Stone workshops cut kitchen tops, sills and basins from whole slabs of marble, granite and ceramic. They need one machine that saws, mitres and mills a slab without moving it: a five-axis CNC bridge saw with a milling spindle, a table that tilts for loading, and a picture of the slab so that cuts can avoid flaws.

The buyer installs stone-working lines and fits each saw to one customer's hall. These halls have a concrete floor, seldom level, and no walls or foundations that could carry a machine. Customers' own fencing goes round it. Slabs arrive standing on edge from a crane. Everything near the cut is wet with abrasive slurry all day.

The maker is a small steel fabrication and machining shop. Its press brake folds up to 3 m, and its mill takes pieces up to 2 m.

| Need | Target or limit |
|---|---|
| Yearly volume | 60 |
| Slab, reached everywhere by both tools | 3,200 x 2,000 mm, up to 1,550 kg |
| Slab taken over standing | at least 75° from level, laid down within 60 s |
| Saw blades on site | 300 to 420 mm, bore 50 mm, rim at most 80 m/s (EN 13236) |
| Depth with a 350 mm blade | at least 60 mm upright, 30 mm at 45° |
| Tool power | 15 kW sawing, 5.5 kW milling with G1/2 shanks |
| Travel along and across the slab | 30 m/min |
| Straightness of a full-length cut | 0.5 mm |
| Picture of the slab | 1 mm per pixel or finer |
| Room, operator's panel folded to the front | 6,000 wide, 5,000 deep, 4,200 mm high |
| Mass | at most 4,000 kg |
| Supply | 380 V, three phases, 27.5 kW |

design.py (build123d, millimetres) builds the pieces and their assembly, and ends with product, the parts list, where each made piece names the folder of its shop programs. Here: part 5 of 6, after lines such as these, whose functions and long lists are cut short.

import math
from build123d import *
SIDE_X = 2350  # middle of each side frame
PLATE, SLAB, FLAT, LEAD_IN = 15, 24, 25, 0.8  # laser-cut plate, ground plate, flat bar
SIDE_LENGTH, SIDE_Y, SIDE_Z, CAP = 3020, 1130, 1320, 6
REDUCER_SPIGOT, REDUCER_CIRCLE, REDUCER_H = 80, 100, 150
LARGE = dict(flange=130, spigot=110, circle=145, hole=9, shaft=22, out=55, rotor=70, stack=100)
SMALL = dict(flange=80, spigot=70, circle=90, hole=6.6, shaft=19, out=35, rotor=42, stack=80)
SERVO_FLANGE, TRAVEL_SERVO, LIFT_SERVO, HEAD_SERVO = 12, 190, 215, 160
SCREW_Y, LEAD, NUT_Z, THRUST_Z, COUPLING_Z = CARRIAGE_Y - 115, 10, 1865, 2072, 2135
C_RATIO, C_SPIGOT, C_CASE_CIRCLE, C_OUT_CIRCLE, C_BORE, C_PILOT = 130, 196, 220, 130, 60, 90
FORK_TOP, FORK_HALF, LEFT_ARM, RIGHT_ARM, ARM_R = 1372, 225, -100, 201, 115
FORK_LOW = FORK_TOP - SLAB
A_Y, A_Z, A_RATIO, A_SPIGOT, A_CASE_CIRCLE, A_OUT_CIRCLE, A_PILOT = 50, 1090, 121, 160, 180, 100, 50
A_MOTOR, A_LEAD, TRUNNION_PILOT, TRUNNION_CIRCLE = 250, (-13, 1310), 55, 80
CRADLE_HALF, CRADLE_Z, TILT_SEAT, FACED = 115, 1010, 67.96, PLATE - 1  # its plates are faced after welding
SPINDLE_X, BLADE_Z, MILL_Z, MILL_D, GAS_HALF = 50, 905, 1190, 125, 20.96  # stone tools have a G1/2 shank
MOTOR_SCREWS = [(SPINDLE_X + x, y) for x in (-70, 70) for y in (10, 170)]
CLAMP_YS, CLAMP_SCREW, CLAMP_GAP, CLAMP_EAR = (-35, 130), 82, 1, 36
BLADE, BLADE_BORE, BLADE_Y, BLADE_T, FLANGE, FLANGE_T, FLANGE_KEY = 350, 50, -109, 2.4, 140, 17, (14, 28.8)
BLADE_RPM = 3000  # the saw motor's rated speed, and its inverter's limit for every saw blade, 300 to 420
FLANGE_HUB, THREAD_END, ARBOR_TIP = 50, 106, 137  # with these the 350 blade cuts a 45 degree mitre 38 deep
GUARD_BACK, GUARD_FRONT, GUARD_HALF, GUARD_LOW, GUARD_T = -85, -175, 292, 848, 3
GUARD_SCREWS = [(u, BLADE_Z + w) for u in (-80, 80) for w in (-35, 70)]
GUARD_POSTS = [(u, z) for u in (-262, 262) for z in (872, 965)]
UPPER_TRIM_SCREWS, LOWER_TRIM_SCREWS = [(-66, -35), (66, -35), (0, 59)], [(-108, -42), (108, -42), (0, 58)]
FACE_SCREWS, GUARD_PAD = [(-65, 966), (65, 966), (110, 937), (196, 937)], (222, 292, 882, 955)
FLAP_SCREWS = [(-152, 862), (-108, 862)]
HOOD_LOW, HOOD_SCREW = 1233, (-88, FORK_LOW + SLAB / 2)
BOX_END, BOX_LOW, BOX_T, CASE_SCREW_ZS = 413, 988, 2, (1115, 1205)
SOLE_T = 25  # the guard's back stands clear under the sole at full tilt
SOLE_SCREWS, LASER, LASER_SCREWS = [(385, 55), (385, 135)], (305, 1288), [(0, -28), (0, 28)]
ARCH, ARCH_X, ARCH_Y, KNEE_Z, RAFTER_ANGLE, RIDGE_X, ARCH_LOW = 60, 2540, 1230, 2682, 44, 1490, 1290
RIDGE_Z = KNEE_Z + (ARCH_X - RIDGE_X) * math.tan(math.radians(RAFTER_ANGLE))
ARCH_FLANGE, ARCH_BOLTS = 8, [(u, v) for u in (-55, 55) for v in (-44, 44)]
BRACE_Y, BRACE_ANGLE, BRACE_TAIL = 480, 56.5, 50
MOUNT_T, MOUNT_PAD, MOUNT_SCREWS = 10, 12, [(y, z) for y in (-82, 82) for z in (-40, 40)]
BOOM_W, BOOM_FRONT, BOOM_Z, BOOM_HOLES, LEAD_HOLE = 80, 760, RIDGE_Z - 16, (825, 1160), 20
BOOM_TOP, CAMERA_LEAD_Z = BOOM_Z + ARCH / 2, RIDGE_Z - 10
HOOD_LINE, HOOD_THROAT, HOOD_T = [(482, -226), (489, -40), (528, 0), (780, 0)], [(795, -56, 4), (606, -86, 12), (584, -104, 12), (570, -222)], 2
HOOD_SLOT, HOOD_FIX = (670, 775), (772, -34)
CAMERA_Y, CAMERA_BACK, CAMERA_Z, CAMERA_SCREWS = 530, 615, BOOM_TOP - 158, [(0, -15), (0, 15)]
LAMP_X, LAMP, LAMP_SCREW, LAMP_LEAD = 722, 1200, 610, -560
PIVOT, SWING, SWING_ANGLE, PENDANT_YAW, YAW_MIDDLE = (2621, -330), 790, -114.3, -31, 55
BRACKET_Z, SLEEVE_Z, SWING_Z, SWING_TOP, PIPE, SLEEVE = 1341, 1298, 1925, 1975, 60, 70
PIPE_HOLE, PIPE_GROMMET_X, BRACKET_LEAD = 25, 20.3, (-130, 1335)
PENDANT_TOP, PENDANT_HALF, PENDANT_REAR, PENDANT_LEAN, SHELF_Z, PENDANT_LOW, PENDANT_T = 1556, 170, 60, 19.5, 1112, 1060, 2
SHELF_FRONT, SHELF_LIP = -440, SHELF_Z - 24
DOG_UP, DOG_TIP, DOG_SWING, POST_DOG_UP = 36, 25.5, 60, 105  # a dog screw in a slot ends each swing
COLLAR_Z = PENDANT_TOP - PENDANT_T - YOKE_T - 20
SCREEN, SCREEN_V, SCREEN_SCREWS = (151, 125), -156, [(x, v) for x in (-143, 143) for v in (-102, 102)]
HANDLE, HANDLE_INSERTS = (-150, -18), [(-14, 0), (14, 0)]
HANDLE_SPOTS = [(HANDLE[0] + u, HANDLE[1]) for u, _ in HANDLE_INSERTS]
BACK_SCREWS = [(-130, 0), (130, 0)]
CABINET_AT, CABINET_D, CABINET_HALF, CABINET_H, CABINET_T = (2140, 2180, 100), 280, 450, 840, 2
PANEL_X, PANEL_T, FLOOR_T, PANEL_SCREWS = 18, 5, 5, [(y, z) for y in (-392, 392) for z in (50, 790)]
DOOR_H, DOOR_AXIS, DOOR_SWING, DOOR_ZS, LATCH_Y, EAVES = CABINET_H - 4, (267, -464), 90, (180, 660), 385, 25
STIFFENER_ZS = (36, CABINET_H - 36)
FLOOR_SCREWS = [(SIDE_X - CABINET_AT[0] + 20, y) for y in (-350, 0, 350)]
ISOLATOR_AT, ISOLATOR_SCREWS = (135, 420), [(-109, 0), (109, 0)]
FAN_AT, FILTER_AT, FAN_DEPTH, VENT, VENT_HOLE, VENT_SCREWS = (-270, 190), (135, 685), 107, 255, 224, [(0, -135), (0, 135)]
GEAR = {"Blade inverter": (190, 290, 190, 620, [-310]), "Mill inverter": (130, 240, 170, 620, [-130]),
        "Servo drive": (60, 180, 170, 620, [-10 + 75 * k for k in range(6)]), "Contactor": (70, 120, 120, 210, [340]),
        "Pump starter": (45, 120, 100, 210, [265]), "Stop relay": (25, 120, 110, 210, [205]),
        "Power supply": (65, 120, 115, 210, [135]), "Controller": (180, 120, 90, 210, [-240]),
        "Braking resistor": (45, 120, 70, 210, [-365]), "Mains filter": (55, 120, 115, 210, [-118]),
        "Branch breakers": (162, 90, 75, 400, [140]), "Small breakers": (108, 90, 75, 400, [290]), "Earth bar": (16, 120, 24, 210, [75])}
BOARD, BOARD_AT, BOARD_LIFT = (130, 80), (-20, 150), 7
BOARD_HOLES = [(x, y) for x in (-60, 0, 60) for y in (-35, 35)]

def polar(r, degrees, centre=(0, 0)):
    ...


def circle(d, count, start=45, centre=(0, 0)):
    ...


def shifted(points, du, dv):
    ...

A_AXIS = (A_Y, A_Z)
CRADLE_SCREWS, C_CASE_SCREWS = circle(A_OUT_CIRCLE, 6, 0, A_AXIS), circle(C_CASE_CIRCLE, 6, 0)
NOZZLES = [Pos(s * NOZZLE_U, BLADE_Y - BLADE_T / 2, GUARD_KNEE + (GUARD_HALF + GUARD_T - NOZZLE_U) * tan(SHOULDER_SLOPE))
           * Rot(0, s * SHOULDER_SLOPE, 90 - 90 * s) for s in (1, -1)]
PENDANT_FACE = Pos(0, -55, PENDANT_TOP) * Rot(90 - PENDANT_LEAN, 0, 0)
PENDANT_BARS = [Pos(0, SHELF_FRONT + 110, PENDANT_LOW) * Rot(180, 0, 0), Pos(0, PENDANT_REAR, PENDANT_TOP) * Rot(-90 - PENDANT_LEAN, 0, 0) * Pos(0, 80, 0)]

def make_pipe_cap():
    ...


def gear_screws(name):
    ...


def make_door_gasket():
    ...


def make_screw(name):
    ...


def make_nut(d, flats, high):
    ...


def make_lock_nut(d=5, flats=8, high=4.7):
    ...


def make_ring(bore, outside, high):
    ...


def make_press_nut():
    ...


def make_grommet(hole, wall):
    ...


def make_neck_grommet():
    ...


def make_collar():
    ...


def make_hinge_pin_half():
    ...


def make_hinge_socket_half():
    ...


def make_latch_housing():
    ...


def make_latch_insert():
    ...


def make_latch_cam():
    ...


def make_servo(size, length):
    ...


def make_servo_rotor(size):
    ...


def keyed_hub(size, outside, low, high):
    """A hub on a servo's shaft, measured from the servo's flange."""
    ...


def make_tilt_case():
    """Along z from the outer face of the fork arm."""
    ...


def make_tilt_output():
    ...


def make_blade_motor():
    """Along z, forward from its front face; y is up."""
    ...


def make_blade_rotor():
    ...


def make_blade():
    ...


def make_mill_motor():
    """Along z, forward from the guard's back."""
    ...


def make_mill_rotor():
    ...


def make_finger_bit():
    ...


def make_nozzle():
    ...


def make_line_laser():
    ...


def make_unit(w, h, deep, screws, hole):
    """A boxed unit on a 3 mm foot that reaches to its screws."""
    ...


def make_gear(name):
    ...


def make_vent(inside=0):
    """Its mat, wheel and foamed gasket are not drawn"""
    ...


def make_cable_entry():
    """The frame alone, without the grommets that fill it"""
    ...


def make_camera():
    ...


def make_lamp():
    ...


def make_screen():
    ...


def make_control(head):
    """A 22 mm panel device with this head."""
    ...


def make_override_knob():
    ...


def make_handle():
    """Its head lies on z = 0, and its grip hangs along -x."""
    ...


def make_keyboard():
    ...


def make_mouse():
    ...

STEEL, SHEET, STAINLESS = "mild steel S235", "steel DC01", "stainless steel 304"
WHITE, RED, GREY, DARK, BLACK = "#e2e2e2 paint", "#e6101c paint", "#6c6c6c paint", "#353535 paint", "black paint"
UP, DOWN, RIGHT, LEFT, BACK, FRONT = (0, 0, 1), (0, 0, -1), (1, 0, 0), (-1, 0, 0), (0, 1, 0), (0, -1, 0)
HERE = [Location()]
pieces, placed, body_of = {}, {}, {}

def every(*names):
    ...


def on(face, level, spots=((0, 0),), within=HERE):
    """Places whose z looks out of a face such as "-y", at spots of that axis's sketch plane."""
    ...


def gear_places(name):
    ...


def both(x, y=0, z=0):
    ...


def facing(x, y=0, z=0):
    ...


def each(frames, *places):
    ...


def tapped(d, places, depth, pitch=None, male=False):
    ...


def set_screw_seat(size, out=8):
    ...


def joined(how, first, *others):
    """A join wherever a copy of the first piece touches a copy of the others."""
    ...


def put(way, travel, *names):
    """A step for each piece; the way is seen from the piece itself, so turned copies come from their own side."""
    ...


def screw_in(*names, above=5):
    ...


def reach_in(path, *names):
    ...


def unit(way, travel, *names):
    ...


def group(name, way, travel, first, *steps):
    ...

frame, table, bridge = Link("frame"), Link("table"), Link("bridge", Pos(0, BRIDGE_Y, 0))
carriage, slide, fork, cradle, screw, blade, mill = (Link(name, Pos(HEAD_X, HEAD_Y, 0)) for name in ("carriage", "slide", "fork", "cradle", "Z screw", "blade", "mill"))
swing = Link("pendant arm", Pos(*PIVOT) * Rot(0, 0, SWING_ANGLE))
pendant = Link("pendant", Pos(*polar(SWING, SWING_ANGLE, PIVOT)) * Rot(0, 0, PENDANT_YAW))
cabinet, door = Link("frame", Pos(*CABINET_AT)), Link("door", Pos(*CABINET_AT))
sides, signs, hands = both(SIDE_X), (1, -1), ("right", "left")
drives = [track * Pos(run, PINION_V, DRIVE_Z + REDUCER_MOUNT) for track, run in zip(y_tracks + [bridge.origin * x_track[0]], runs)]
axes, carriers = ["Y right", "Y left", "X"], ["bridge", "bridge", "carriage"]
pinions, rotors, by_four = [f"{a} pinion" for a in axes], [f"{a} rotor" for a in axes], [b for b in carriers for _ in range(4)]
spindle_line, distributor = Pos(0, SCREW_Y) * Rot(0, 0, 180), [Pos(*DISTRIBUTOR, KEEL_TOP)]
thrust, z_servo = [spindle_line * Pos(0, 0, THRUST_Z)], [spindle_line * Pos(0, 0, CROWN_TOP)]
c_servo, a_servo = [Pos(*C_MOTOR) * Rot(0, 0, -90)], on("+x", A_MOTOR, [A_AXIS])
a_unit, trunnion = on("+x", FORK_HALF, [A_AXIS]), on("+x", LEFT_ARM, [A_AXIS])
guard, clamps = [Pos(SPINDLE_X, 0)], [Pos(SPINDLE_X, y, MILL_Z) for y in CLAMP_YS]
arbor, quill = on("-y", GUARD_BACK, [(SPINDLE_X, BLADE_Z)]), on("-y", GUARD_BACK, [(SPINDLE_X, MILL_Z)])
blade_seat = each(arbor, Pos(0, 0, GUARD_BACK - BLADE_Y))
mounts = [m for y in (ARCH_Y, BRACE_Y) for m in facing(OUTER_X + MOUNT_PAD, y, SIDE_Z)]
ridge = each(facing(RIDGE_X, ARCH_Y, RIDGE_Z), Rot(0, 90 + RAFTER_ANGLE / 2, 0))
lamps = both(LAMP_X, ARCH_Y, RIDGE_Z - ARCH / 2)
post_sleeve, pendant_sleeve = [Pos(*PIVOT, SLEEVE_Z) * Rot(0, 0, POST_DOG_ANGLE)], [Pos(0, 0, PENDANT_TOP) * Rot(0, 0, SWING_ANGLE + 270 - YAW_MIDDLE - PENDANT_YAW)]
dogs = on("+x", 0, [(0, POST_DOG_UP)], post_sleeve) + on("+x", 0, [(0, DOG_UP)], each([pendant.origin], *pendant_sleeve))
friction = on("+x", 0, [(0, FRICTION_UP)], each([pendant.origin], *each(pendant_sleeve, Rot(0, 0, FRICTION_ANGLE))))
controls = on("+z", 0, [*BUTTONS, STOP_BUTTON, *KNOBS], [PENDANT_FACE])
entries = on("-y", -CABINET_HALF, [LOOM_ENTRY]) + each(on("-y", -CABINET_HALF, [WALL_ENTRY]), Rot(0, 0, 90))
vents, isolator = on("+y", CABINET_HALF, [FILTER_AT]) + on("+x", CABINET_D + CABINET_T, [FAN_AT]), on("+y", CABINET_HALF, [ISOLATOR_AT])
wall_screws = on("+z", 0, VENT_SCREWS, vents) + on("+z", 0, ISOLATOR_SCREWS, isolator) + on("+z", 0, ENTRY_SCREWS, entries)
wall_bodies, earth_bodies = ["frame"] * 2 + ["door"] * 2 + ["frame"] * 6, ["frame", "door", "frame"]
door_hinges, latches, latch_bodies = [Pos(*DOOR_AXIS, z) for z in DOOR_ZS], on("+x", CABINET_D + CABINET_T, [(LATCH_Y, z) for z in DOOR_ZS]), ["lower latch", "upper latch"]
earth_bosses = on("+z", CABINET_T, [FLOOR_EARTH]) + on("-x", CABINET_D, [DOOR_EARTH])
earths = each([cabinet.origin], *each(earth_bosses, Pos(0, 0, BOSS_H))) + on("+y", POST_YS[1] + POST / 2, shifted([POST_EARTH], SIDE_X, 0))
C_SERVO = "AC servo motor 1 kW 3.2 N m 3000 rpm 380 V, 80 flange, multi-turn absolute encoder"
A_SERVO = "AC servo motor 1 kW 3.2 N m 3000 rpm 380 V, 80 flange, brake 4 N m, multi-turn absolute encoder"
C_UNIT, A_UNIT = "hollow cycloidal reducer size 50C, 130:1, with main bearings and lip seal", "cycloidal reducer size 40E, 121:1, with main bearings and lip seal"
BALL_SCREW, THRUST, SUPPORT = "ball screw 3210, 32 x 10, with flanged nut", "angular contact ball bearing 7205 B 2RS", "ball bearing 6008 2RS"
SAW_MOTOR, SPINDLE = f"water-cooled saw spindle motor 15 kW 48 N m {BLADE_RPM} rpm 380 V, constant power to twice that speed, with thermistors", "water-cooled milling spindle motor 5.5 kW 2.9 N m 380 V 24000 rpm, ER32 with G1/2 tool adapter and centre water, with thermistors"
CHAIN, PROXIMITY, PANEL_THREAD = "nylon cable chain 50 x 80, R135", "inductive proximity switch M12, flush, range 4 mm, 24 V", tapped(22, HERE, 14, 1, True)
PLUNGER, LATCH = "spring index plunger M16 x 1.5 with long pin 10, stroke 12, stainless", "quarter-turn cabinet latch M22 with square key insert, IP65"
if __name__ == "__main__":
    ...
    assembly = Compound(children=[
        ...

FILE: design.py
        *slide.bought("C reducer input", keyed_hub(SMALL, 34, -64, -8), c_servo, C_UNIT, 300, bodies=["C rotor"], threads=tapped(5, set_screw_seat(SMALL), 8)),  # C reducer input
        *slide.bought("C servo stator", make_servo(SMALL, HEAD_SERVO), c_servo, C_SERVO, 2400, BLACK),  # C servo stator
        *slide.bought("C servo rotor", make_servo_rotor(SMALL), c_servo, C_SERVO, 900, bodies=["C rotor"]),  # C servo rotor
        *slide.screws("C servo screw", "ISO4762 M6x25", on("+z", SERVO_FLANGE, circle(SMALL["circle"], 4), c_servo)),  # C servo screw

        *fork.made("Swivel neck", [Pos(0, 0, FORK_TOP)], RED, "steel C45"),  # Swivel neck
        *fork.made("Fork top", HERE, RED),  # Fork top
        *fork.made("Left fork arm", [Pos(LEFT_ARM, 0)], RED),  # Left fork arm
        *fork.made("Right fork arm", [Pos(RIGHT_ARM, 0)], RED),  # Right fork arm
        *fork.screws("Neck screw", "ISO4762 M10x70", on("-z", FORK_LOW, circle(C_OUT_CIRCLE, 6, 30))),  # Neck screw
        *fork.bought("Neck grommet", make_neck_grommet(), [Pos(0, 0, FORK_LOW)], "slit five-hole cable grommet and strain relief, 90", 130, "black rubber", "rubber EPDM"),  # Neck grommet
        *fork.bought("A reducer case", make_tilt_case(), a_unit, A_UNIT, 5000, RED, threads=tapped(6, on("+z", A_MOTOR - FORK_HALF, circle(SMALL["circle"], 4)), 14)),  # A reducer case
        *fork.screws("A case screw", "ISO4762 M8x35", on("+z", 15, circle(A_CASE_CIRCLE, 8, 0), a_unit)),  # A case screw
        *cradle.bought("A reducer output", make_tilt_output(), a_unit, A_UNIT, 4500, RED, threads=tapped(12, on("-z", -60, circle(A_OUT_CIRCLE, 6, 0)), 22)),  # A reducer output
        *fork.bought("A reducer input", keyed_hub(SMALL, 34, -60, -8), a_servo, A_UNIT, 300, bodies=["A rotor"], threads=tapped(5, set_screw_seat(SMALL), 8)),  # A reducer input
        *fork.bought("A servo stator", make_servo(SMALL, HEAD_SERVO), a_servo, A_SERVO, 3000, BLACK),  # A servo stator
        *fork.bought("A servo rotor", make_servo_rotor(SMALL), a_servo, A_SERVO, 900, bodies=["A rotor"]),  # A servo rotor
        *fork.screws("A servo screw", "ISO4762 M6x25", on("+z", SERVO_FLANGE, circle(SMALL["circle"], 4), a_servo)),  # A servo screw
        *frame.screws("Hub set screw", "ISO4026 M5x8", each(each(drives, Pos(0, 0, REDUCER_H)), *set_screw_seat(LARGE))
                      + each([slide.origin], *each(c_servo + a_servo, *set_screw_seat(SMALL)), *each(z_servo, *set_screw_seat(LARGE)), *on("+y", 17.5, [(0, COUPLING_Z + 15)], [spindle_line])),
                      rotors + ["C rotor", "A rotor", "Z screw", "Z screw"]),  # Hub set screw
        *fork.made("Trunnion", trunnion, "stainless steel", "stainless steel 303"),  # Trunnion
        *fork.screws("Trunnion screw", "ISO4762 M8x25", on("-z", -10, circle(TRUNNION_CIRCLE, 3, 90), trunnion)),  # Trunnion screw
        *fork.bought("Tilt bearing inner ring", make_ring(40, 54, 15), on("+x", SPINDLE_X - CRADLE_HALF, [A_AXIS]), SUPPORT, 80),  # Tilt bearing inner ring
        *cradle.bought("Tilt bearing outer ring", make_ring(54.1, 68, 15), on("+x", SPINDLE_X - CRADLE_HALF, [A_AXIS]), SUPPORT, 110),  # Tilt bearing outer ring
        *fork.made("Hood", HERE, RED, SHEET),  # Hood
        *fork.screws("Hood screw", "ISO7380 M5x10", on("+x", FORK_HALF + 2, [HOOD_SCREW]) + on("-x", -FORK_HALF - 2, [HOOD_SCREW, *shifted([HOOD_SCREW], 170, 0)])),  # Hood screw
        *fork.made("Pivot cover", HERE, RED, SHEET),  # Pivot cover
        *fork.made("Drive box front", HERE, RED, SHEET),  # Drive box front
        *fork.made("Drive box back", HERE, RED, SHEET),  # Drive box back
        *fork.made("Drive box end", HERE, RED, SHEET),  # Drive box end
        *fork.screws("Fork cover screw", "ISO7380 M5x10", [p for face, s in (("-y", -1), ("+y", 1)) for p in on(face, A_Y + s * (ARM_R + BOX_T), [(x + SLAB / 2, z) for x in (LEFT_ARM, RIGHT_ARM) for z in CASE_SCREW_ZS])]),  # Fork cover screw
        *fork.bought("Drive box nut", make_press_nut(), on("+z", BOX_LOW, SOLE_SCREWS) + on("+y", A_Y - ARM_R, shifted(LASER_SCREWS, *LASER)), "CLINCH M5", finish="zinc steel"),  # Drive box nut
        *fork.made("Drive box sole", [Pos(0, 0, BOX_LOW - BOX_T)], "black plastic", "acetal (POM)"),  # Drive box sole
        *fork.screws("Sole screw", "ISO7380 M5x30", on("-z", BOX_LOW - BOX_T - SOLE_T, SOLE_SCREWS)),  # Sole screw
        *fork.bought("Line laser", make_line_laser(), on("-y", A_Y - ARM_R - BOX_T, [LASER]), "line laser 24 V, IP67, on its bracket", 250, "aluminium", "aluminium"),  # Line laser
        *fork.screws("Laser screw", "ISO7380 M5x10", on("-y", A_Y - ARM_R - BOX_T - 3, shifted(LASER_SCREWS, *LASER))),  # Laser screw

        *cradle.made("Cradle base", HERE, RED),  # Cradle base
        *cradle.made("Left cradle cheek", [Pos(SPINDLE_X - CRADLE_HALF, 0)], RED),  # Left cradle cheek
        *cradle.made("Right cradle cheek", [Pos(SPINDLE_X + CRADLE_HALF - FACED, 0)], RED),  # Right cradle cheek
        *cradle.screws("Cradle screw", "ISO4762 M12x30", on("-x", SPINDLE_X + CRADLE_HALF - FACED, CRADLE_SCREWS)),  # Cradle screw
        *cradle.made("Spindle seat", clamps, RED),  # Spindle seat
        *cradle.made("Spindle cap", clamps, RED),  # Spindle cap
        *cradle.screws("Spindle cap screw", "ISO4762 M10x50", on("+z", CLAMP_EAR, [(s * CLAMP_SCREW, 0) for s in signs], clamps)),  # Spindle cap screw
        *cradle.bought("Saw motor stator", make_blade_motor(), arbor, SAW_MOTOR, 48000, RED,
                       threads=tapped(8, on("+z", 0, shifted(GUARD_SCREWS, 0, -BLADE_Z)), 16) + tapped(12, on("+y", CRADLE_Z - BLADE_Z, [(x - SPINDLE_X, GUARD_BACK - y) for x, y in MOTOR_SCREWS]), 22)),  # Saw motor stator
        *cradle.screws("Saw motor screw", "ISO4762 M12x30", on("+z", CRADLE_Z + FACED, MOTOR_SCREWS)),  # Saw motor screw
        *blade.bought("Saw motor rotor", make_blade_rotor(), arbor, SAW_MOTOR, 20000, threads=tapped(36, on("+z", THREAD_END), 39, 2, True)),  # Saw motor rotor
        *blade.made("Inner flange", each(blade_seat, Rot(180, 0, 0)), "stainless steel", "stainless steel 303"),  # Inner flange
        *blade.bought("Saw blade", make_blade(), blade_seat, "segmented diamond saw blade 350 x 3.2, bore 50", 1900, "#a59c90 paint"),  # Saw blade
        *blade.made("Outer flange", each(blade_seat, Pos(0, 0, BLADE_T)), "stainless steel", "stainless steel 303"),  # Outer flange
        *blade.bought("Blade nut", make_nut(36, 55, 29), each(blade_seat, Pos(0, 0, BLADE_T + FLANGE_HUB)), "hexagon nut M36 x 2, left hand", 370, "stainless steel", threads=tapped(36, on("+z", 29), 29, 2)),  # Blade nut
        *cradle.bought("Mill spindle stator", make_mill_motor(), quill, SPINDLE, 17000, "stainless steel"),  # Mill spindle stator
        *mill.bought("Mill spindle rotor", make_mill_rotor(), quill, SPINDLE, 4500, threads=tapped(GAS_HALF, on("+z", 146), 20, 1.814)),  # Mill spindle rotor
        *mill.bought("Milling cutter", make_finger_bit(), quill, "diamond finger bit 22, G1/2 shank", 270, threads=tapped(GAS_HALF, on("+z", 146), 16, 1.814, True)),  # Milling cutter
        *cradle.made("Guard back", guard, RED, SHEET),  # Guard back
        *cradle.made("Guard rim", guard, RED, SHEET),  # Guard rim
        *cradle.made("Guard post", on("-y", GUARD_FRONT + GUARD_T, GUARD_POSTS, guard), RED),  # Guard post
        *cradle.screws("Guard back screw", "ISO4762 M8x16", on("-y", GUARD_BACK - GUARD_T, GUARD_SCREWS, guard)),  # Guard back screw
        *cradle.made("Guard front", guard, RED, SHEET),  # Guard front
        *cradle.made("Guard pad", guard, RED),  # Guard pad
        *cradle.screws("Guard face screw", "ISO7380 M4x6", on("-y", GUARD_FRONT, FACE_SCREWS, guard)),  # Guard face screw
        *cradle.screws("Guard front screw", "ISO7380 M5x10", on("-y", GUARD_FRONT, GUARD_POSTS, guard)),  # Guard front screw
        *cradle.made("Upper trim", [Pos(SPINDLE_X, GUARD_FRONT, MILL_Z)], "stainless steel", STAINLESS),  # Upper trim

        *cradle.made("Lower trim", [Pos(SPINDLE_X, GUARD_FRONT, BLADE_Z)], "stainless steel", STAINLESS),  # Lower trim
        *cradle.screws("Trim screw", "ISO7380 M4x6", on("-y", GUARD_FRONT - 1.5, shifted(UPPER_TRIM_SCREWS, 0, MILL_Z) + shifted(LOWER_TRIM_SCREWS, 0, BLADE_Z), guard)),  # Trim screw
        *cradle.made("Splash flap", [Pos(SPINDLE_X - GUARD_HALF - GUARD_T, 0)], "black rubber", "rubber EPDM"),  # Splash flap
        *cradle.made("Flap strip", [Pos(SPINDLE_X - GUARD_HALF - GUARD_T - 4, 0)], RED, SHEET),  # Flap strip
        *cradle.screws("Flap screw", "ISO7380 M5x20", on("-x", -GUARD_HALF - GUARD_T - 7, FLAP_SCREWS, guard)),  # Flap screw
        *cradle.bought("Flap nut", make_lock_nut(), on("+x", -GUARD_HALF, FLAP_SCREWS, guard), "ISO7040 M5", finish="zinc steel"),  # Flap nut
        *cradle.bought("Water nozzle", make_nozzle(), each(guard, *NOZZLES), "water nozzle M12 x 1 with hose barb", 30, "black plastic", "acetal", threads=tapped(12, HERE, 14, 1, True)),  # Water nozzle
        *cradle.bought("Nozzle nut", make_nut(12, 17, 10), each(each(guard, *NOZZLES), *on("-z", -GUARD_T)), "brass back nut M12 x 1", 12, "brass", "brass", threads=tapped(12, on("+z", 10), 10, 1)),  # Nozzle nut

        *frame.made("Arch pad", mounts, WHITE),  # Arch pad
        *frame.made("Arch mount", mounts, RED),  # Arch mount
        *frame.made("Arch stub", mounts, RED),  # Arch stub
        *frame.screws("Arch mount screw", "ISO4762 M10x20", on("+x", MOUNT_T, MOUNT_SCREWS, mounts)),  # Arch mount screw
        *frame.made("Arch leg", each(facing(ARCH_X, ARCH_Y, ARCH_LOW), Rot(0, -90, 0)), RED),  # Arch leg
        *frame.made("Arch rafter", each(facing(ARCH_X, ARCH_Y, KNEE_Z), Rot(0, 0, 180) * Rot(0, -RAFTER_ANGLE, 0)), RED),  # Arch rafter
        *frame.made("Arch brace", each(both(ARCH_X, BRACE_Y, SIDE_Z), Rot(0, 0, 90) * Rot(0, -BRACE_ANGLE, 0)), RED),  # Arch brace
        *frame.made("Arch flange", ridge + each(ridge, Pos(0, 0, -ARCH_FLANGE)), RED),  # Arch flange
        *frame.screws("Arch bolt", "ISO4762 M10x30", on("+z", ARCH_FLANGE, ARCH_BOLTS, ridge)),  # Arch bolt
        *frame.bought("Arch nut", make_nut(10, 16, 8.4), on("-z", -ARCH_FLANGE, ARCH_BOLTS, ridge), "ISO4032 M10", finish="zinc steel"),  # Arch nut
        *frame.made("Arch bar", [Pos(0, ARCH_Y, RIDGE_Z)], RED),  # Arch bar
        *frame.made("Camera boom", [Pos(0, 0, BOOM_Z)], RED),  # Camera boom
        *frame.made("Camera bracket", [Pos(0, 0, BOOM_TOP)], RED, SHEET),  # Camera bracket
        *frame.made("Camera housing", [Pos(0, 0, BOOM_TOP)], RED, SHEET),  # Camera housing
        *frame.made("Camera cheek", both((BOOM_W + HOOD_T) / 2, 0, BOOM_TOP), RED, SHEET),  # Camera cheek
        *frame.screws("Camera housing screw", "ISO7380 M5x10", [place for face, s in (("+x", 1), ("-x", -1)) for place in on(face, s * (BOOM_W / 2 + HOOD_T), shifted([HOOD_FIX], 0, BOOM_TOP))]),  # Camera housing screw
        *frame.bought("Lead grommet", make_grommet(LEAD_HOLE, 4), on("+z", BOOM_TOP, [(0, y) for y in BOOM_HOLES]) + on("+y", PIVOT[1] + 25, shifted([BRACKET_LEAD], PIVOT[0], 0)),
                      "push-in cable grommet for a 20 hole", 2, "black rubber", "rubber EPDM"),  # Lead grommet
        *frame.bought("Camera", make_camera(), [Pos(0, CAMERA_Y, CAMERA_Z)], "industrial camera 20 MP with lens, 24 V", 600, "black plastic", "aluminium", threads=tapped(5, on("+y", CAMERA_BACK - CAMERA_Y, CAMERA_SCREWS), 10)),  # Camera
        *frame.screws("Camera screw", "ISO7380 M5x10", on("+y", CAMERA_BACK + 3, shifted(CAMERA_SCREWS, 0, CAMERA_Z))),  # Camera screw
        *frame.bought("Tube light", make_lamp(), lamps, "LED batten lamp 1200, 24 V 18 W, IP65", 500, "white plastic", "PC"),  # Tube light
        *frame.bought("Light rivet nut", make_ring(5, 7, 11), on("+z", 0, [(s * LAMP_SCREW, 0) for s in signs], lamps), "flush blind rivet nut M5, knurled", 2, "zinc steel", threads=tapped(5, on("-z", 0), 11)),  # Light rivet nut
        *frame.screws("Light screw", "ISO7380 M5x10", on("-z", -3, [(s * LAMP_SCREW, 0) for s in signs], lamps)),  # Light screw

        *frame.made("Pendant bracket", [Pos(*PIVOT, BRACKET_Z)], WHITE),  # Pendant bracket
        *frame.made("Post sleeve", post_sleeve, WHITE),  # Post sleeve
        *frame.bought("Sleeve grommet", make_ring(9, 16, 8), on("-x", PIVOT[0] - 25.5, [(PIVOT[1], BRACKET_LEAD[1])]), "push-in cable grommet 16 x 9", 2, "black rubber", "rubber EPDM"),  # Sleeve grommet
        *swing.made("Pendant post", HERE, WHITE),  # Pendant post
        *swing.made("Pendant arm", [Pos(0, 0, SWING_Z)], WHITE),  # Pendant arm
        *swing.made("Pendant drop", [Pos(SWING, 0) * Rot(0, 0, 180)], WHITE),  # Pendant drop
        *swing.bought("Pipe grommet", make_grommet(PIPE_HOLE, 11), on("-x", PIPE_GROMMET_X, [(0, SWING_Z)]) + on("+x", SWING - PIPE_GROMMET_X, [(0, SWING_Z)]),
                      "push-in cable grommet for a 25 hole", 4, "black rubber", "rubber EPDM"),  # Pipe grommet
        *swing.bought("Pipe cap", make_pipe_cap(), [Pos(x, 0, SWING_TOP) for x in (0, SWING)] + [Pos(0, 0, SLEEVE_Z - 3) * Rot(180, 0, 0)],
                      "push-in end plug for tube 60 x 5", 20, "white rubber", "rubber EPDM", bodies=["pendant arm", "pendant arm", "frame"]),  # Pipe cap
        *frame.screws("Dog screw", "ISO4026 M10x20", each(dogs, Pos(0, 0, DOG_TIP + 20)), ["frame", "pendant"]),  # Dog screw
        *frame.bought("Friction screw", make_screw("ISO4026 M10x16"), each(friction, Pos(0, 0, PIPE / 2 + 16)), "nylon-tipped set screw M10 x 16", 7, "stainless steel", "stainless steel", ["pendant"], threads=tapped(10, HERE, 15.5, male=True)),  # Friction screw
        *frame.bought("Dog lock nut", make_nut(10, 16, 8.4), each(dogs + friction, Pos(0, 0, SLEEVE / 2)), "ISO4032 M10", finish="zinc steel", bodies=["frame", "pendant", "pendant"]),  # Dog lock nut
        *pendant.bought("Set collar", make_collar(), [Pos(0, 0, COLLAR_Z)], "set collar DIN 705 A 60", 540, bodies=["pendant arm"], threads=tapped(10, on("+x", 45, [(0, 10)]), 15)),  # Set collar
        *pendant.screws("Collar screw", "ISO4026 M10x12", on("+x", PIPE / 2 + 12, [(0, COLLAR_Z + 10)]), ["pendant arm"]),  # Collar screw
        *pendant.made("Pendant sleeve", pendant_sleeve, WHITE),  # Pendant sleeve
        *pendant.made("Pendant front", HERE, WHITE, SHEET),  # Pendant front
        *pendant.made("Pendant right side", [Pos(PENDANT_HALF + 1.5, 0)], WHITE, SHEET),  # Pendant right side
        *pendant.made("Pendant left side", [Pos(-PENDANT_HALF - 1.5, 0)], WHITE, SHEET),  # Pendant left side
        *pendant.made("Pendant right rim", [Pos(PENDANT_HALF + 4, 0)], WHITE, SHEET),  # Pendant right rim
        *pendant.made("Pendant left rim", [Pos(-PENDANT_HALF - 4, 0)], WHITE, SHEET),  # Pendant left rim
        *pendant.made("Pendant yoke", [Pos(0, 0, PENDANT_TOP - PENDANT_T)], WHITE),  # Pendant yoke
        *pendant.made("Pendant bar", PENDANT_BARS, WHITE),  # Pendant bar
        *pendant.made("Pendant back", HERE, WHITE, SHEET),  # Pendant back
        *pendant.screws("Pendant back screw", "ISO7380 M5x10", on("+z", 0, BACK_SCREWS, PENDANT_BARS)),  # Pendant back screw
        *pendant.bought("Screen", make_screen(), [PENDANT_FACE * Pos(0, SCREEN_V)], "14 inch panel computer with touch screen, 24 V 40 W", 3500, "#2a2a2a plastic", "aluminium"),  # Screen
        *pendant.screws("Screen screw", "ISO7380 M4x12", on("+z", 5, shifted(SCREEN_SCREWS, 0, SCREEN_V), [PENDANT_FACE])),  # Screen screw
        *pendant.bought("Screen nut", make_nut(4, 7, 3.2), on("-z", -PENDANT_T, shifted(SCREEN_SCREWS, 0, SCREEN_V), [PENDANT_FACE]), "ISO4032 M4", finish="zinc steel"),  # Screen nut
        *pendant.bought("Push button", make_control([(30, 0), (30, 9), (23, 9), (23, 14)]), controls[:5], "push button 22 mm, 24 V", 35, "black plastic", "plastic", threads=PANEL_THREAD),  # Push button
        *pendant.bought("Stop button", make_control([(30, 0), (30, 10), (20, 10), (20, 22), (40, 22), (40, 30), (26, 36)]), controls[5:6], "emergency stop button 22 mm, two channels", 60, "red plastic", "plastic", threads=PANEL_THREAD),  # Stop button
        *pendant.bought("Override knob", make_override_knob(), each(controls[6:], Rot(0, 0, -12)), "override rotary switch 22 mm with wing knob", 70, "black plastic", "plastic", threads=PANEL_THREAD),  # Override knob
        *pendant.bought("Button nut", make_ring(22, 29, 7), each(controls, Pos(0, 0, -PENDANT_T - 7)), "knurled ring nut M22 x 1", 3, "black plastic", "plastic", threads=tapped(22, on("+z", 7), 7, 1)),  # Button nut
        *pendant.bought("Pendant handle", make_handle(), each(on("-x", -PENDANT_HALF - 5, [HANDLE], [PENDANT_FACE]), Rot(0, 0, 180)), "L-shaped grip handle 144, M6 inserts", 150, "#f0563c plastic", "PA6",
                        threads=tapped(6, on("-z", 0, HANDLE_INSERTS), 12)),  # Pendant handle
        *pendant.screws("Handle screw", "ISO4762 M6x12", on("+x", -PENDANT_HALF, HANDLE_SPOTS, [PENDANT_FACE])),  # Handle screw
        *pendant.bought("Keyboard", make_keyboard(), [Pos(-55, SHELF_FRONT + 85, SHELF_Z)], "sealed wireless keyboard", 350, "#e8d5c4 plastic", "plastic"),  # Keyboard
        *pendant.bought("Mouse", make_mouse(), [Pos(110, SHELF_FRONT + 52, SHELF_Z) * Rot(0, 0, 35)], "wireless mouse", 90, "black plastic", "plastic"),  # Mouse

        *frame.made("Cabinet bearer", [Pos(SIDE_X, CABINET_AT[1], CABINET_AT[2] + CABINET_T - FLOOR_T - 40)], WHITE),  # Cabinet bearer
        *cabinet.made("Cabinet shell", HERE, WHITE, SHEET),  # Cabinet shell
        *cabinet.made("Cabinet floor", [Pos(0, 0, CABINET_T)], WHITE),  # Cabinet floor
        *cabinet.made("Cabinet roof", [Pos(0, 0, CABINET_H)], WHITE, SHEET),  # Cabinet roof
        *cabinet.screws("Cabinet screw", "ISO4762 M8x16", on("+z", CABINET_T, FLOOR_SCREWS)),  # Cabinet screw
        *cabinet.made("Panel boss", on("+x", CABINET_T, PANEL_SCREWS) + earth_bosses, WHITE, bodies=["frame"] * 5 + ["door"]),  # Panel boss
        *frame.bought("Earth terminal", make_ring(6.4, 14, 1.5), earths, "ring terminal M6 for earth wire, with toothed washer", 1.6, "zinc steel", "copper", earth_bodies),  # Earth terminal
        *frame.screws("Earth screw", "ISO4762 M6x10", each(earths, Pos(0, 0, 1.5)), earth_bodies),  # Earth screw
        *cabinet.made("Gear panel", [Pos(PANEL_X, 0)], "zinc steel"),  # Gear panel
        *cabinet.screws("Panel screw", "ISO4762 M6x12", on("+x", PANEL_X, PANEL_SCREWS)),  # Panel screw
        *cabinet.bought("Blade inverter", make_gear("Blade inverter"), gear_places("Blade inverter"), f"inverter 15 kW 380 V 32 A with braking chopper, encoderless safely limited speed SLS set for {BLADE_RPM} rpm, safe stop SS1, safe torque off and thermistor input", 6500, "#333333 plastic", "plastic"),  # Blade inverter
        *cabinet.bought("Mill inverter", make_gear("Mill inverter"), gear_places("Mill inverter"), "inverter 5.5 kW 380 V 13 A with built-in braking resistor, safe stop SS1, safe torque off and thermistor input", 3200, "#333333 plastic", "plastic"),  # Mill inverter
        *cabinet.bought("Servo drive", make_gear("Servo drive"), gear_places("Servo drive"), "EtherCAT servo driver 380 V 5.4 A, 14 A peak, with braking resistor, safe stop SS1, safe torque off and safe brake output", 1500, "#333333 plastic", "plastic"),  # Servo drive
        *cabinet.bought("Contactor", make_gear("Contactor"), gear_places("Contactor"), "main contactor 65 A with circuit breaker, 24 V coil", 1100, "grey plastic", "plastic"),  # Contactor
        *cabinet.bought("Pump starter", make_gear("Pump starter"), gear_places("Pump starter"), "motor starter 6 A with overload, 24 V coil", 500, "grey plastic", "plastic"),  # Pump starter
        *cabinet.bought("Stop relay", make_gear("Stop relay"), gear_places("Stop relay"), "two-channel safety relay 24 V with instant and 0 to 30 s off-delayed contacts", 200, "yellow plastic", "plastic"),  # Stop relay
        *cabinet.bought("Power supply", make_gear("Power supply"), gear_places("Power supply"), "power supply 380 V to 24 V 20 A, fused", 1000, "aluminium", "aluminium"),  # Power supply
        *cabinet.bought("Controller", make_gear("Controller"), gear_places("Controller"), "EtherCAT motion controller with inputs and outputs, 24 V", 900, "#333333 plastic", "plastic"),  # Controller
        *cabinet.bought("Braking resistor", make_gear("Braking resistor"), gear_places("Braking resistor"), "braking resistor 32 ohm, 15 kJ a stop, in an aluminium case", 700, "aluminium", "aluminium"),  # Braking resistor
        *cabinet.bought("Mains filter", make_gear("Mains filter"), gear_places("Mains filter"), "three-phase mains filter 380 V 65 A", 1700, "aluminium", "aluminium"),  # Mains filter
        *cabinet.bought("Branch breakers", make_gear("Branch breakers"), gear_places("Branch breakers"), "three-pole circuit breakers 40 A, 20 A and 16 A on a busbar and rail", 1100, "grey plastic", "plastic"),  # Branch breakers
        *cabinet.bought("Small breakers", make_gear("Small breakers"), gear_places("Small breakers"), "three-pole circuit breakers 10 A and 4 A on a rail", 700, "grey plastic", "plastic"),  # Small breakers
        *cabinet.bought("Earth bar", make_gear("Earth bar"), gear_places("Earth bar"), "earth terminal bar, 16 ways", 300, "brass", "brass"),  # Earth bar
        *cabinet.screws("Gear screw", "ISO7380 M5x10", on("+x", PANEL_X + 3, [spot for name in GEAR for spot in gear_screws(name)])),  # Gear screw
        *cabinet.bought("Board standoff", make_ring(3, 4.2, BOARD_LIFT + PANEL_T), on("+x", PANEL_X - PANEL_T, shifted(BOARD_HOLES, *BOARD_AT)), "STANDOFF M3x12", finish="zinc steel"),  # Board standoff
        *cabinet.made("Output board", on("+x", PANEL_X + BOARD_LIFT, [BOARD_AT]), "green plastic", "FR4"),  # Output board
        *cabinet.screws("Board screw", "ISO4762 M3x8", on("+x", PANEL_X + BOARD_LIFT + 1.6, shifted(BOARD_HOLES, *BOARD_AT))),  # Board screw
        *door.bought("Filter fan", make_vent(FAN_DEPTH), vents[1:], "filter fan 255, 230 m3/h, IP54 with gasket, 24 V 45 W", 1900, "grey plastic", "plastic"),  # Filter fan
        *cabinet.bought("Outlet filter", make_vent(), vents[:1], "outlet filter grille 255, IP54 with gasket", 450, "grey plastic", "plastic"),  # Outlet filter
        *cabinet.bought("Isolator", make_unit(190, 150, 70, ISOLATOR_SCREWS, 5.5), isolator, "enclosed main switch 380 V 63 A with fuses, 300 mA type B residual-current trip, gland and earth terminal", 1300, "yellow plastic", "plastic"),  # Isolator
        *cabinet.bought("Cable entry", make_cable_entry(), entries, "split cable gland frame with grommets and strain relief", 90, "black plastic", "PA6"),  # Cable entry
        *cabinet.screws("Wall screw", "ISO7380 M5x10", on("+z", 3, within=wall_screws), wall_bodies),  # Wall screw
        *cabinet.bought("Cabinet nut", make_press_nut(), on("-z", -CABINET_T, within=wall_screws), "CLINCH M5", finish="zinc steel", bodies=wall_bodies),  # Cabinet nut
        *cabinet.made("Gasket ledge", [Pos(CABINET_D, 0)], WHITE, SHEET),  # Gasket ledge
        *cabinet.bought("Door gasket", make_door_gasket(), [Pos(CABINET_D, 0)], "self-adhesive EPDM foam gasket strip 13 x 3", 20, "black rubber", "EPDM foam"),  # Door gasket
        *door.made("Cabinet door", [Pos(CABINET_D, 0)], WHITE, SHEET),  # Cabinet door
        *door.made("Door stiffener", [Pos(CABINET_D - 20, 0, z) for z in STIFFENER_ZS], WHITE),  # Door stiffener
        *cabinet.bought("Door hinge pin", make_hinge_pin_half(), door_hinges, "weld-on lift-off hinge 16 x 100 with stop, pin half", 110, WHITE),  # Door hinge pin
        *door.bought("Door hinge socket", make_hinge_socket_half(), door_hinges, "weld-on lift-off hinge 16 x 100, socket half", 80, WHITE),  # Door hinge socket
        *door.bought("Latch housing", make_latch_housing(), latches, LATCH, 35, "chrome", "zinc", threads=PANEL_THREAD),  # Latch housing
        *door.bought("Latch nut", make_nut(22, 27, 5), on("-z", -CABINET_T, within=latches), "back nut M22 x 1 of a quarter-turn latch", 9, "zinc steel", threads=tapped(22, on("+z", 5), 5, 1)),  # Latch nut
        *door.bought("Latch insert", make_latch_insert(), latches, LATCH, 15, "chrome", "zinc", latch_bodies, threads=tapped(5, on("-z", -18), 10)),  # Latch insert
        *door.bought("Latch cam", make_latch_cam(), latches, "cranked cam 40 of a quarter-turn latch", 28, "zinc steel", bodies=latch_bodies),  # Latch cam
        *door.bought("Latch washer", make_ring(5.3, 15, 1.2), on("-z", -18.05, within=latches), "large washer 5.3 x 15 x 1.2", 1.5, "zinc steel", bodies=latch_bodies),  # Latch washer
        *door.screws("Latch screw", "ISO7380 M5x10", on("-z", -19.25, within=latches), latch_bodies),  # Latch screw
    ])

    # Screws on the moving links go in with medium thread lock, and those in the oil troughs with thread sealant
    # MAG fillet and butt welds; the covers' corners are TIG welded. Carriage, slide, fork and cradle are welded in jigs, stress-relieved, and then faced and bored
    seams = [
        ("Foot plate", "Post", "Front right post", "Rear right post"), ("Left sill", "Post", "Side panel"),
        ("Right sill", "Front right post", "Rear right post", "Side panel"), ("Side panel", "Post", "Front right post", "Rear right post"),
        ("Left side beam", "Post", "Beam cap", "Front haunch", "Rear haunch", "Y trough floor", "Sensor strip", "Arch pad"),
        ("Right side beam", "Front right post", "Rear right post", "Beam cap", "Front haunch", "Rear haunch", "Y trough floor", "Pendant bracket", "Arch pad"),
        ("Front haunch", "Post", "Front right post", "Front soffit"), ("Rear haunch", "Post", "Rear right post", "Rear soffit"),
        ("Gusset cheek", "Post", "Front right post", "Base beam"), ("Corner gusset", "Front lifting lug", "Gusset cheek"), ("Middle foot", "Foot boss"),
        ("Base beam", "Post", "Front right post", "Middle foot", "Table support", "Front lifting lug", "Grating bearer", "Cylinder foot lug"),
        ("Rear beam", "Post", "Rear right post", "Rear lifting lug", "Table pad", "Grating bearer"), ("Table pad", "Switch tab"), ("Table support", "Support cap", "Hinge lug", "Centre lug"),
        ("Front lifting lug", "Post", "Front right post"), ("Rear lifting lug", "Post", "Rear right post"), ("Cabinet bearer", "Rear right post"),
        ("Y trough floor", "Y trough wall", "Y trough divider", "Y trough end"), ("X trough floor", "X trough wall", "X trough end"), ("Pendant bracket", "Post sleeve"),
        ("Y trough end", "Y trough wall", "Y trough divider"), ("X trough end", "X trough wall"),  # the oil baths' upright corners are welded tight
        ("Tray bracket", "Front right post", "Rear right post", "Y tray", "X tray", "Cable duct", "Bridge beam"),
        ("Table cross", "Table side", "Table stringer"), ("Table side", "Table cap", "Edge batten", "Batten"), ("Front cross", "Table side", "Table stringer", "Stop bar bracket"),
        ("Table stringer", "Table lug", "Centre cheek", "Cylinder head lug", "Batten"), ("Table lug", "Hinge boss"), ("Stop bar", "Stop bar cap", "Stop bar pad", "Stop bar lug", "Stop nut", "Middle strip", "End strip"),
        ("Saddle plate", "Saddle cheek", "Saddle gusset"), ("Saddle cheek", "Saddle gusset", "Bridge ledge"), ("Buffer striker", "Saddle plate", "Carriage roof"), ("Bridge beam", "Bridge flange", "X trough floor", "Lower rail seat", "Tow plate"),
        ("Carriage plate", "Carriage roof", "Carriage gusset"), ("Carriage roof", "Carriage gusset", "Bellows bar", "Roof skirt"), ("Carriage keel", "Keel rib", "Keel bracket"), ("Nut post", "Nut shelf"), ("Cable arm", "Cable shelf"),
        ("Slide plate", "Slide foot", "Slide web", "Thrust shelf", "Slide crown"), ("Slide web", "Slide foot", "Thrust shelf", "Slide crown"),
        ("Fork top", "Left fork arm", "Right fork arm"), ("Cradle base", "Left cradle cheek", "Right cradle cheek", "Spindle seat"),
        ("Spindle seat", "Left cradle cheek", "Right cradle cheek"), ("Guard back", "Guard rim", "Guard post"), ("Guard front", "Guard pad"), ("End cover", "End cover face"),
        ("Drive box front", "Drive box back", "Drive box end"), ("Drive box back", "Drive box end"), ("Arch stub", "Arch mount", "Arch leg", "Arch brace"),
        ("Arch leg", "Arch brace", "Arch rafter"), ("Arch flange", "Arch rafter", "Arch bar"), ("Camera boom", "Arch bar", "Camera bracket"), ("Camera housing", "Camera cheek"),
        ("Pendant arm", "Pendant post", "Pendant drop"), ("Pendant front", "Pendant sleeve", "Pendant right side", "Pendant left side"),
        ("Pendant bar", "Pendant right side", "Pendant left side"), ("Pendant yoke", "Pendant front", "Pendant right side", "Pendant left side"),
        ("Pendant right side", "Pendant right rim"), ("Pendant left side", "Pendant left rim"), ("Cabinet door", "Door stiffener", "Door hinge socket"),
        ("Cabinet shell", "Cabinet floor", "Cabinet roof", "Door hinge pin"), ("Gasket ledge", "Cabinet shell", "Cabinet floor", "Cabinet roof"), ("Panel boss", "Cabinet shell", "Cabinet floor", "Cabinet door")]
    joins = [join for seam in seams for join in joined("weld", *seam)] + [
        *joined("press", "Hinge bush", "Hinge boss"), *joined("press", "Tilt bearing outer ring", "Left cradle cheek"),
        *joined("press", "Drive box nut", "Drive box front", "Drive box back"), *joined("press", "Cabinet nut", "Cabinet shell", "Cabinet door"),
        *joined("press", "Lead grommet", "Camera boom", "Pendant bracket"), *joined("press", "Cheek grommet", "Saddle cheek"), *joined("press", "Neck grommet", "Fork top"),
        *joined("press", "Pipe grommet", "Pendant post", "Pendant drop"), *joined("press", "Sleeve grommet", "Post sleeve"), *joined("press", "Pipe cap", "Pendant post", "Pendant drop", "Post sleeve"),
        *joined("crimp", "Light rivet nut", "Arch bar"), *joined("glue", "Door gasket", "Gasket ledge"), *joined("glue", "Box window", "Junction box"), *joined("press", "Bridge dowel", "Saddle cheek"),
        *joined("glue", "Y trough floor", "Y rail bed", "Y rack bed"), *joined("glue", "X trough floor", "X rail bed", "X rack bed"), *joined("glue", "Lower rail seat", "X rail bed"),
        *joined("press", "Board standoff", "Gear panel"), *joined("clamp", "Spindle cap", "Mill spindle stator"),
        # Each band's end is bonded to the sprung roller, which is drawn as part of its cassette
        *joined("glue", "Way cover cassette", "Roll-up way cover front", "Roll-up way cover rear"),
        *joined("rests", "Grating", "Grating bearer"), *joined("rests", "Keyboard", "Pendant front"), *joined("rests", "Mouse", "Pendant front")]

    def some(name, first, count):
        return [f"{name}-{first + k}" for k in range(count)]

    def reducer(k):
        return group(f"{axes[k - 1]} reducer", UP, 500, [f"Planetary {part}-{k}" for part in ("case", "output")],
                     put(DOWN, 80, f"Reducer mount-{k}"), screw_in(*some("Reducer screw", 4 * k - 3, 4)), put(DOWN, 80, f"Pinion-{k}"), screw_in(f"Pinion set screw-{k}")
                     ) + put(UP, 20, *some("Mesh washer", 4 * k - 3, 4)) + screw_in(*some("Mesh screw", 4 * k - 3, 4))

    def poured(*names):
        return [{"put": every(*names), "in_place": "poured"}]

    def under_blocks(screws, blocks, way):
        """A rail's free screws, and then, with the blocks pushed along, those that they covered."""
        covered = [copy for copy in every(screws) if any((placed[copy][0].position - placed[other][0].position).length < 60 for other in every(blocks))]
        steps = [{**step, "put": [copy for copy in step["put"] if (copy in covered) == second]} for second in (False, True) for step in screw_in(screws, above=25)]
        return [{**step, "aside": {copy: way for copy in every(blocks)}} if step["put"][0] in covered else step for step in steps]

    def hung_open(steps):
        return steps[:-1] + [{**steps[-1], "turn": {"at": cabinet.at(*DOOR_AXIS, 0), "axis": DOWN, "angle": DOOR_SWING}}]

    def motor(name, hub, k, n, way, travel):
        return group(f"{name} {k}", way, travel, [f"{name} stator-{k}", f"{name} rotor-{k}"], put(DOWN, 60, f"{hub}-{k}"), screw_in(f"Hub set screw-{n}", above=20))

    def servo(k):
        return motor("Travel servo", "Planetary sun", k, k, UP, 400) + screw_in(*some("Travel servo screw", 4 * k - 3, 4))

    order = [{"put": ["Base beam-1"]}, *sum([
        put(UP, 1300, "Post", "Front right post", "Rear right post", "Left sill", "Right sill", "Rear beam", "Side panel"), put(DOWN, 100, "Foot plate", "Middle foot", "Foot boss"),
        put(UP, 15, "Levelling lock nut", "Jack lock nut"), screw_in("Levelling bolt", "Jack bolt"),
        put(UP, 300, "Left side beam", "Right side beam", "Table support", "Table pad", "Y trough floor", "Y trough wall", "Y trough divider", "Y trough end"), put(BACK, 100, "Beam cap"),
        put(DOWN, 300, "Front haunch", "Rear haunch"), put(DOWN, 90, "Grating bearer"), put(DOWN, 20, "Front soffit", "Rear soffit"), put(LEFT, 150, "Front lifting lug", "Gusset cheek", "Corner gusset", "Rear lifting lug"),
        put(RIGHT, 100, "Sensor strip", "Pendant bracket", "Arch pad"), put(UP, 250, "Support cap", "Post sleeve"), put(FRONT, 200, "Hinge lug", "Centre lug"),
        put(BACK, 200, "Cylinder foot lug", "Switch tab", "Cabinet bearer", "Tray bracket-1", "Tray bracket-2", "Y tray"), screw_in(*every("Nose plug")),
        group("table", UP, 1500, ["Table cross"], put(UP, 150, "Table stringer", "Front cross", "Table side", "Edge batten", "Batten"), put(BACK, 50, "Table cap"),
              put(DOWN, 200, "Table lug", "Centre cheek", "Cylinder head lug", "Stop bar bracket"), put(UP, 100, "Hinge boss", "Hinge bush", "Plank"), screw_in("Plank screw")),
        *[unit(BACK, 60, f"Cylinder barrel-{k}", f"Cylinder rod-{k}") for k in (1, 2)], put(DOWN, 120, "Hinge pin", "Centre pin"), put(UP, 20, "Pin circlip"),
        put(FRONT, 80, "Rest pin"), unit(FRONT, 120, "Slab rest"), reach_in([[0, 70, 0], [0, 0, -200]], "Rest up switch"), *[unit(BACK, 80, f"Rest plunger body-{k}", f"Rest plunger pin-{k}") for k in (1, 2)],
        group("stop bar", FRONT, 200, ["Stop bar"], put(RIGHT, 50, "Stop bar cap"), put(BACK, 50, "Stop bar pad"), put(DOWN, 60, "Stop bar lug", "Stop nut"), put(UP, 30, "Middle strip", "End strip")),
        reach_in([[0, 0, -80]], "Stop bar washer"), screw_in("Stop bar bolt", "Slab stop"), screw_in("Stop bar screw", above=60), put(UP, 30, "Stop bar nut"), put(UP, 500, "Grating"),
        put(UP, 200, "Probe guard", "Tool probe", "Water valve", "Light sensor", "Table down switch"), put(UP, 60, "Junction box"), put(LEFT, 20, "Box window"), put(UP, 60, "Box lid"),
        put(RIGHT, 300, "Power pack", "Pack valves"), put(UP, 210, "Stack bolt"), put(UP, 30, "Pack gauge", "Pack relief"),
        screw_in("Probe screw", above=200), screw_in("Pack screw", "Junction screw", "Box lid screw", "Valve screw"),
        poured("Y rail bed", "Y rack bed"), *[unit(UP, 100, f"Y rail-{k}", *some("Y block", 2 * k - 1, 2)) for k in (1, 2)], under_blocks("Y rail screw", "Y block", [0, 130, 0]),
        put(UP, 100, "Y rack", *some("Packer", 1, 4)), screw_in("Y rack screw", *some("Drain plug", 1, 4)), put(UP, 40, "Y buffer"),
        *[group(f"saddle {k}", UP, 300, [f"Saddle plate-{k}"], put(UP, 500, f"Saddle cheek-{k}", *some("Saddle gusset", 2 * k - 1, 2)), put(LEFT, 30, *some("Bridge ledge", 2 * k - 1, 2)),
                put(DOWN, 30, *some("Buffer striker", 2 * k - 1, 2))) for k in (1, 2)], screw_in("Saddle screw"),
        group("bridge", UP, 700, ["Bridge beam"], put(RIGHT, 50, "Bridge flange"), put(UP, 100, "X trough floor", "X trough wall", "X trough end"), put(DOWN, 100, "Lower rail seat", "Tow plate"),
              put(BACK, 200, *some("Tray bracket", 3, 5), "X tray", "Cable duct"), poured("X rail bed", "X rack bed"), unit(UP, 100, "X rail-1", *some("X block", 1, 2)),
              unit(DOWN, 100, "X rail-2", *some("X block", 3, 2)), under_blocks("X rail screw", "X block", [130, 0, 0]), put(UP, 100, "X rack", *some("Packer", 5, 2)), put(FRONT, 50, "Apron"),
              screw_in("X rack screw", "Apron screw", *some("Drain plug", 5, 2), above=25), put(UP, 40, "X buffer")),
        put(UP, 400, "Bridge shim"), screw_in("Bridge bolt", "Cheek screw"), put(UP, 40, "Bridge dowel"), put(UP, 25, "Cheek grommet"), reducer(1), reducer(2), servo(1), servo(2), put(UP, 80, "Y switch"), unit(FRONT, SIDE_LENGTH + 50, "Rack lip"),
        group("carriage", UP, 700, ["Carriage plate"], put(BACK, 300, "Carriage roof", "Carriage gusset"), put(UP, 50, "Bellows bar"), put(DOWN, 30, "Roof skirt", *some("Buffer striker", 5, 2)),
              group("slide", FRONT, 400, ["Slide plate"], put(FRONT, 600, "Slide foot", "Slide web", "Thrust shelf"), put(UP, 50, "Slide crown"),
                    put(UP, 100, "Z rail"), screw_in("Z rail screw"), *[unit(DOWN, 700, copy) for copy in every("Z block")[::-1]]), screw_in("Z block screw"),
              group("nut bracket", FRONT, 650, ["Nut post"], put(FRONT, 50, "Nut shelf"), put(UP, 20, "Z buffer")), screw_in("Nut post screw"), put(UP, 70, "Z switch"), put(UP, 90, "Ball nut"), screw_in("Ball nut screw"),
              group("thrust bearing", DOWN, 60, ["Thrust housing"], *[unit(DOWN, 60, f"Thrust bearing outer ring-{k}", f"Thrust bearing inner ring-{k}") for k in (2, 1)], put(DOWN, 30, "Thrust cap")),
              screw_in("Thrust screw"), put(DOWN, 800, "Ball screw"), put(UP, 200, "Locknut", "Coupling"), unit(UP, 100, "Z servo stator", "Z servo rotor"), screw_in("Z servo screw"),
              screw_in(*some("Hub set screw", 6, 2), above=40)),
        screw_in("Roof screw"), group("keel", DOWN, 100, ["Carriage keel"], put(DOWN, 60, "Keel rib"), put(DOWN, 20, *some("Packer", 7, 2)),
                                      put(UP, 20, "Keel bracket"), put(DOWN, 40, "Oil distributor"), screw_in("Distributor screw"), put(UP, 15, "Oil fitting")), screw_in("Keel block screw"),
        screw_in("Keel screw-2", "Keel screw-3", above=600), *[reach_in([[0, -45, 0], [x, 0, 0]], f"Keel screw-{k}") for k, x in ((1, -150), (4, 150))],
        reducer(3), servo(3), put(UP, 80, "Overtravel switch"), put(UP, 150, "Lubricator"), put(RIGHT, 60, "Z way guard"), screw_in("Lubricator screw", "Way guard screw"),
        put(DOWN, 100, "Folding bellows lower right", "Folding bellows lower left"), screw_in("Lower bellows screw"),
        [{"put": every("C reducer case", "C reducer output"), "path": [[0, 0, SLAB], [0, -300, 0]]}], screw_in("C case screw", above=110), motor("C servo", "C reducer input", 1, 4, UP, 80), screw_in("C servo screw", above=180),
        put(DOWN, 60, "Swivel neck"), group("fork", DOWN, 60, ["Fork top"], put(DOWN, 50, "Left fork arm", "Right fork arm")), screw_in("Neck screw"), put(DOWN, 30, "Neck grommet"),
        group("cradle", FRONT, 600, ["Cradle base"], put(UP, 200, "Left cradle cheek", "Right cradle cheek", "Spindle seat"), unit(LEFT, 40, "Tilt bearing outer ring", "Tilt bearing inner ring"),
              unit(DOWN, 50, "Saw motor stator", "Saw motor rotor"), screw_in("Saw motor screw")),
        unit(RIGHT, 120, "A reducer case", "A reducer output"), screw_in("A case screw", above=30), reach_in([[-40, 0, 0], [0, 0, 160], [0, -400, 0]], *every("Cradle screw")[::-1]), put(DOWN, 80, "Trunnion"), screw_in("Trunnion screw"),
        motor("A servo", "A reducer input", 1, 5, RIGHT, 80), screw_in("A servo screw", above=180), unit(FRONT, 450, "Mill spindle stator", "Mill spindle rotor"),
        put(FRONT, 250, "Spindle cap-1"), put(BACK, 150, "Spindle cap-2"), screw_in("Spindle cap screw"), put(LEFT, 200, "Pivot cover"),
        group("drive box", RIGHT, 250, ["Drive box front"], put(BACK, 250, "Drive box back"), put(RIGHT, 20, "Drive box end"), put(UP, 20, "Drive box nut"), put(DOWN, 40, "Drive box sole"), put(UP, 50, "Line laser"), screw_in("Sole screw", "Laser screw")),
        screw_in("Fork cover screw"), put(FRONT, 400, "Hood"), screw_in("Hood screw"),
        group("guard", FRONT, 300, ["Guard back"], put(UP, 100, "Guard post"), put(FRONT, 100, "Guard rim"), put(LEFT, 20, "Splash flap", "Flap strip"), screw_in("Flap screw"), put(UP, 30, "Water nozzle"), put(UP, 13, "Flap nut", "Nozzle nut")),
        screw_in("Guard back screw"), put(DOWN, 200, "Inner flange"), put(UP, 200, "Saw blade", "Outer flange", "Blade nut", "Milling cutter"),
        group("guard front", FRONT, 200, ["Guard front"], put(FRONT, 20, "Guard pad")), put(FRONT, 200, "Upper trim", "Lower trim"), screw_in("Guard front screw", "Trim screw", "Guard face screw"),
        group("cable arm", BACK, 600, ["Cable arm"], put(UP, 20, "Cable shelf"), screw_in("Tie bolt"), put(UP, 30, "Tie nut")), screw_in("Cable arm screw"),
        group("cabinet", RIGHT, 400, ["Cabinet shell"], put(UP, 40, *some("Cabinet nut", 1, 2), *some("Cabinet nut", 5, 6)), put(DOWN, 20, "Cabinet floor"), put(UP, 300, *some("Panel boss", 1, 5)), put(UP, 900, "Gasket ledge", "Cabinet roof"),
              put(FRONT, 20, "Door hinge pin")), screw_in("Cabinet screw"), put(UP, 10, "Earth terminal-1", "Earth terminal-3"), screw_in("Earth screw-1", "Earth screw-3"),
        group("gear panel", RIGHT, 350, ["Gear panel"], put(DOWN, 20, "Board standoff"), put(UP, 250, "Output board", *GEAR), screw_in("Board screw", "Gear screw")), screw_in("Panel screw"),
        put(UP, 20, "Outlet filter", "Isolator", "Cable entry"), screw_in(*some("Wall screw", 1, 2), *some("Wall screw", 5, 6)), put(BACK, 200, "Rolling cable chain X", "Rolling cable chain Y"),
        screw_in(*some("Chain screw", 1, 2), *some("Chain screw", 5, 4), above=70), reach_in([[0, -15, 0], [-110, 0, 0], [0, 0, -400]], *some("Chain screw", 3, 2)), put(UP, 15, "Chain nut"),
        put(RIGHT, 20, "Door gasket"),
        hung_open(group("door", UP, 30, ["Cabinet door"], put(LEFT, 50, "Door stiffener"), put(FRONT, 20, "Door hinge socket"), put(UP, 20, "Panel boss-6", *some("Cabinet nut", 3, 2), "Earth terminal-2"),
                        put(UP, 120, "Filter fan"), *[unit(RIGHT, 30, f"Latch housing-{k}", f"Latch insert-{k}") for k in (1, 2)], put(UP, 30, "Latch nut"), put(DOWN, 20, "Latch cam"), put(UP, 10, "Latch washer"),
                        screw_in(*some("Wall screw", 3, 2), "Earth screw-2", "Latch screw"))),
        put(UP, 120, "Folding bellows right", "Folding bellows left"), screw_in("Bellows screw"),
        *[unit(UP, 120, cassette, cover) for cassette, cover, _ in joins if cassette in every("Way cover cassette")], put(UP, 60, "Clamp spacer", "Belt clamp"), screw_in("Cassette screw", "Belt screw"),

        *[group(f"end cover {k}", UP, 500, [f"End cover-{k}"], put(BACK, 30, f"End cover face-{2 * k - 1}"), put(FRONT, 30, f"End cover face-{2 * k}")) for k in (1, 2)],
        screw_in("End cover screw"), group("Z cover", FRONT, 450, ["Z cover"], put(UP, 10, "Name plate"), screw_in("Name plate screw"), put(UP, 12, "Name plate nut")), screw_in("Z cover screw"),
        *[group(f"arch leg {k}", way, 200, [f"Arch leg-{k}"], put(RIGHT, 100, f"Arch rafter-{k}"), put(LEFT, 100, f"Arch brace-{k}", *[f"Arch {part}-{n}" for part in ("stub", "mount") for n in (k, k + 2)]),
                put(DOWN, 30, f"Arch flange-{k}")) for k, way in ((1, RIGHT), (2, LEFT))], screw_in("Arch mount screw"),
        group("arch top", UP, 400, ["Arch bar"], put(UP, 30, *some("Arch flange", 3, 2)), put(FRONT, 100, "Camera boom", "Camera bracket", "Camera"), put(UP, 20, *some("Lead grommet", 1, 2)),
              put(DOWN, 260, "Light rivet nut", "Tube light"), screw_in("Camera screw", "Light screw"),
              group("camera housing", FRONT, 200, ["Camera housing"], put(RIGHT, 20, "Camera cheek-1"), put(LEFT, 20, "Camera cheek-2")), screw_in("Camera housing screw")), screw_in("Arch bolt"), put(UP, 20, "Arch nut"),
        reach_in([[20, 0, 0], [0, 0, 150]], "Sleeve grommet"), group("pendant arm", UP, 200, ["Pendant arm"], put(LEFT, 50, "Pendant post", "Pendant drop"),
              *[reach_in([[*polar(way, SWING_ANGLE), 0], [0, 0, 80]], f"Pipe grommet-{k}") for k, way in ((1, -18), (2, 18))], put(UP, 20, *some("Pipe cap", 1, 2))), put(UP, 20, "Pipe cap-3"),
        group("pendant", DOWN, 100, ["Pendant front"], put(UP, 30, "Pendant sleeve"), put(BACK, 120, "Pendant yoke"), put(RIGHT, 20, "Pendant right side", "Pendant right rim"), put(LEFT, 20, "Pendant left side", "Pendant left rim"),
              put(UP, 80, "Pendant bar", "Screen", "Push button", "Stop button", "Override knob", "Pendant handle"), put(DOWN, 40, "Button nut"),
              screw_in("Screen screw", "Handle screw"), put(UP, 12, "Screen nut")),
        reach_in([[0, 0, -22], [*polar(200, PENDANT_YAW + 90), 0]], "Set collar"), screw_in("Collar screw", "Dog screw"), put(UP, 20, "Friction screw", "Dog lock nut", "Lead grommet-3"), put((0, 0.6, -0.8), 100, "Pendant back"), screw_in("Pendant back screw"), put(UP, 50, "Keyboard", "Mouse")], [])]
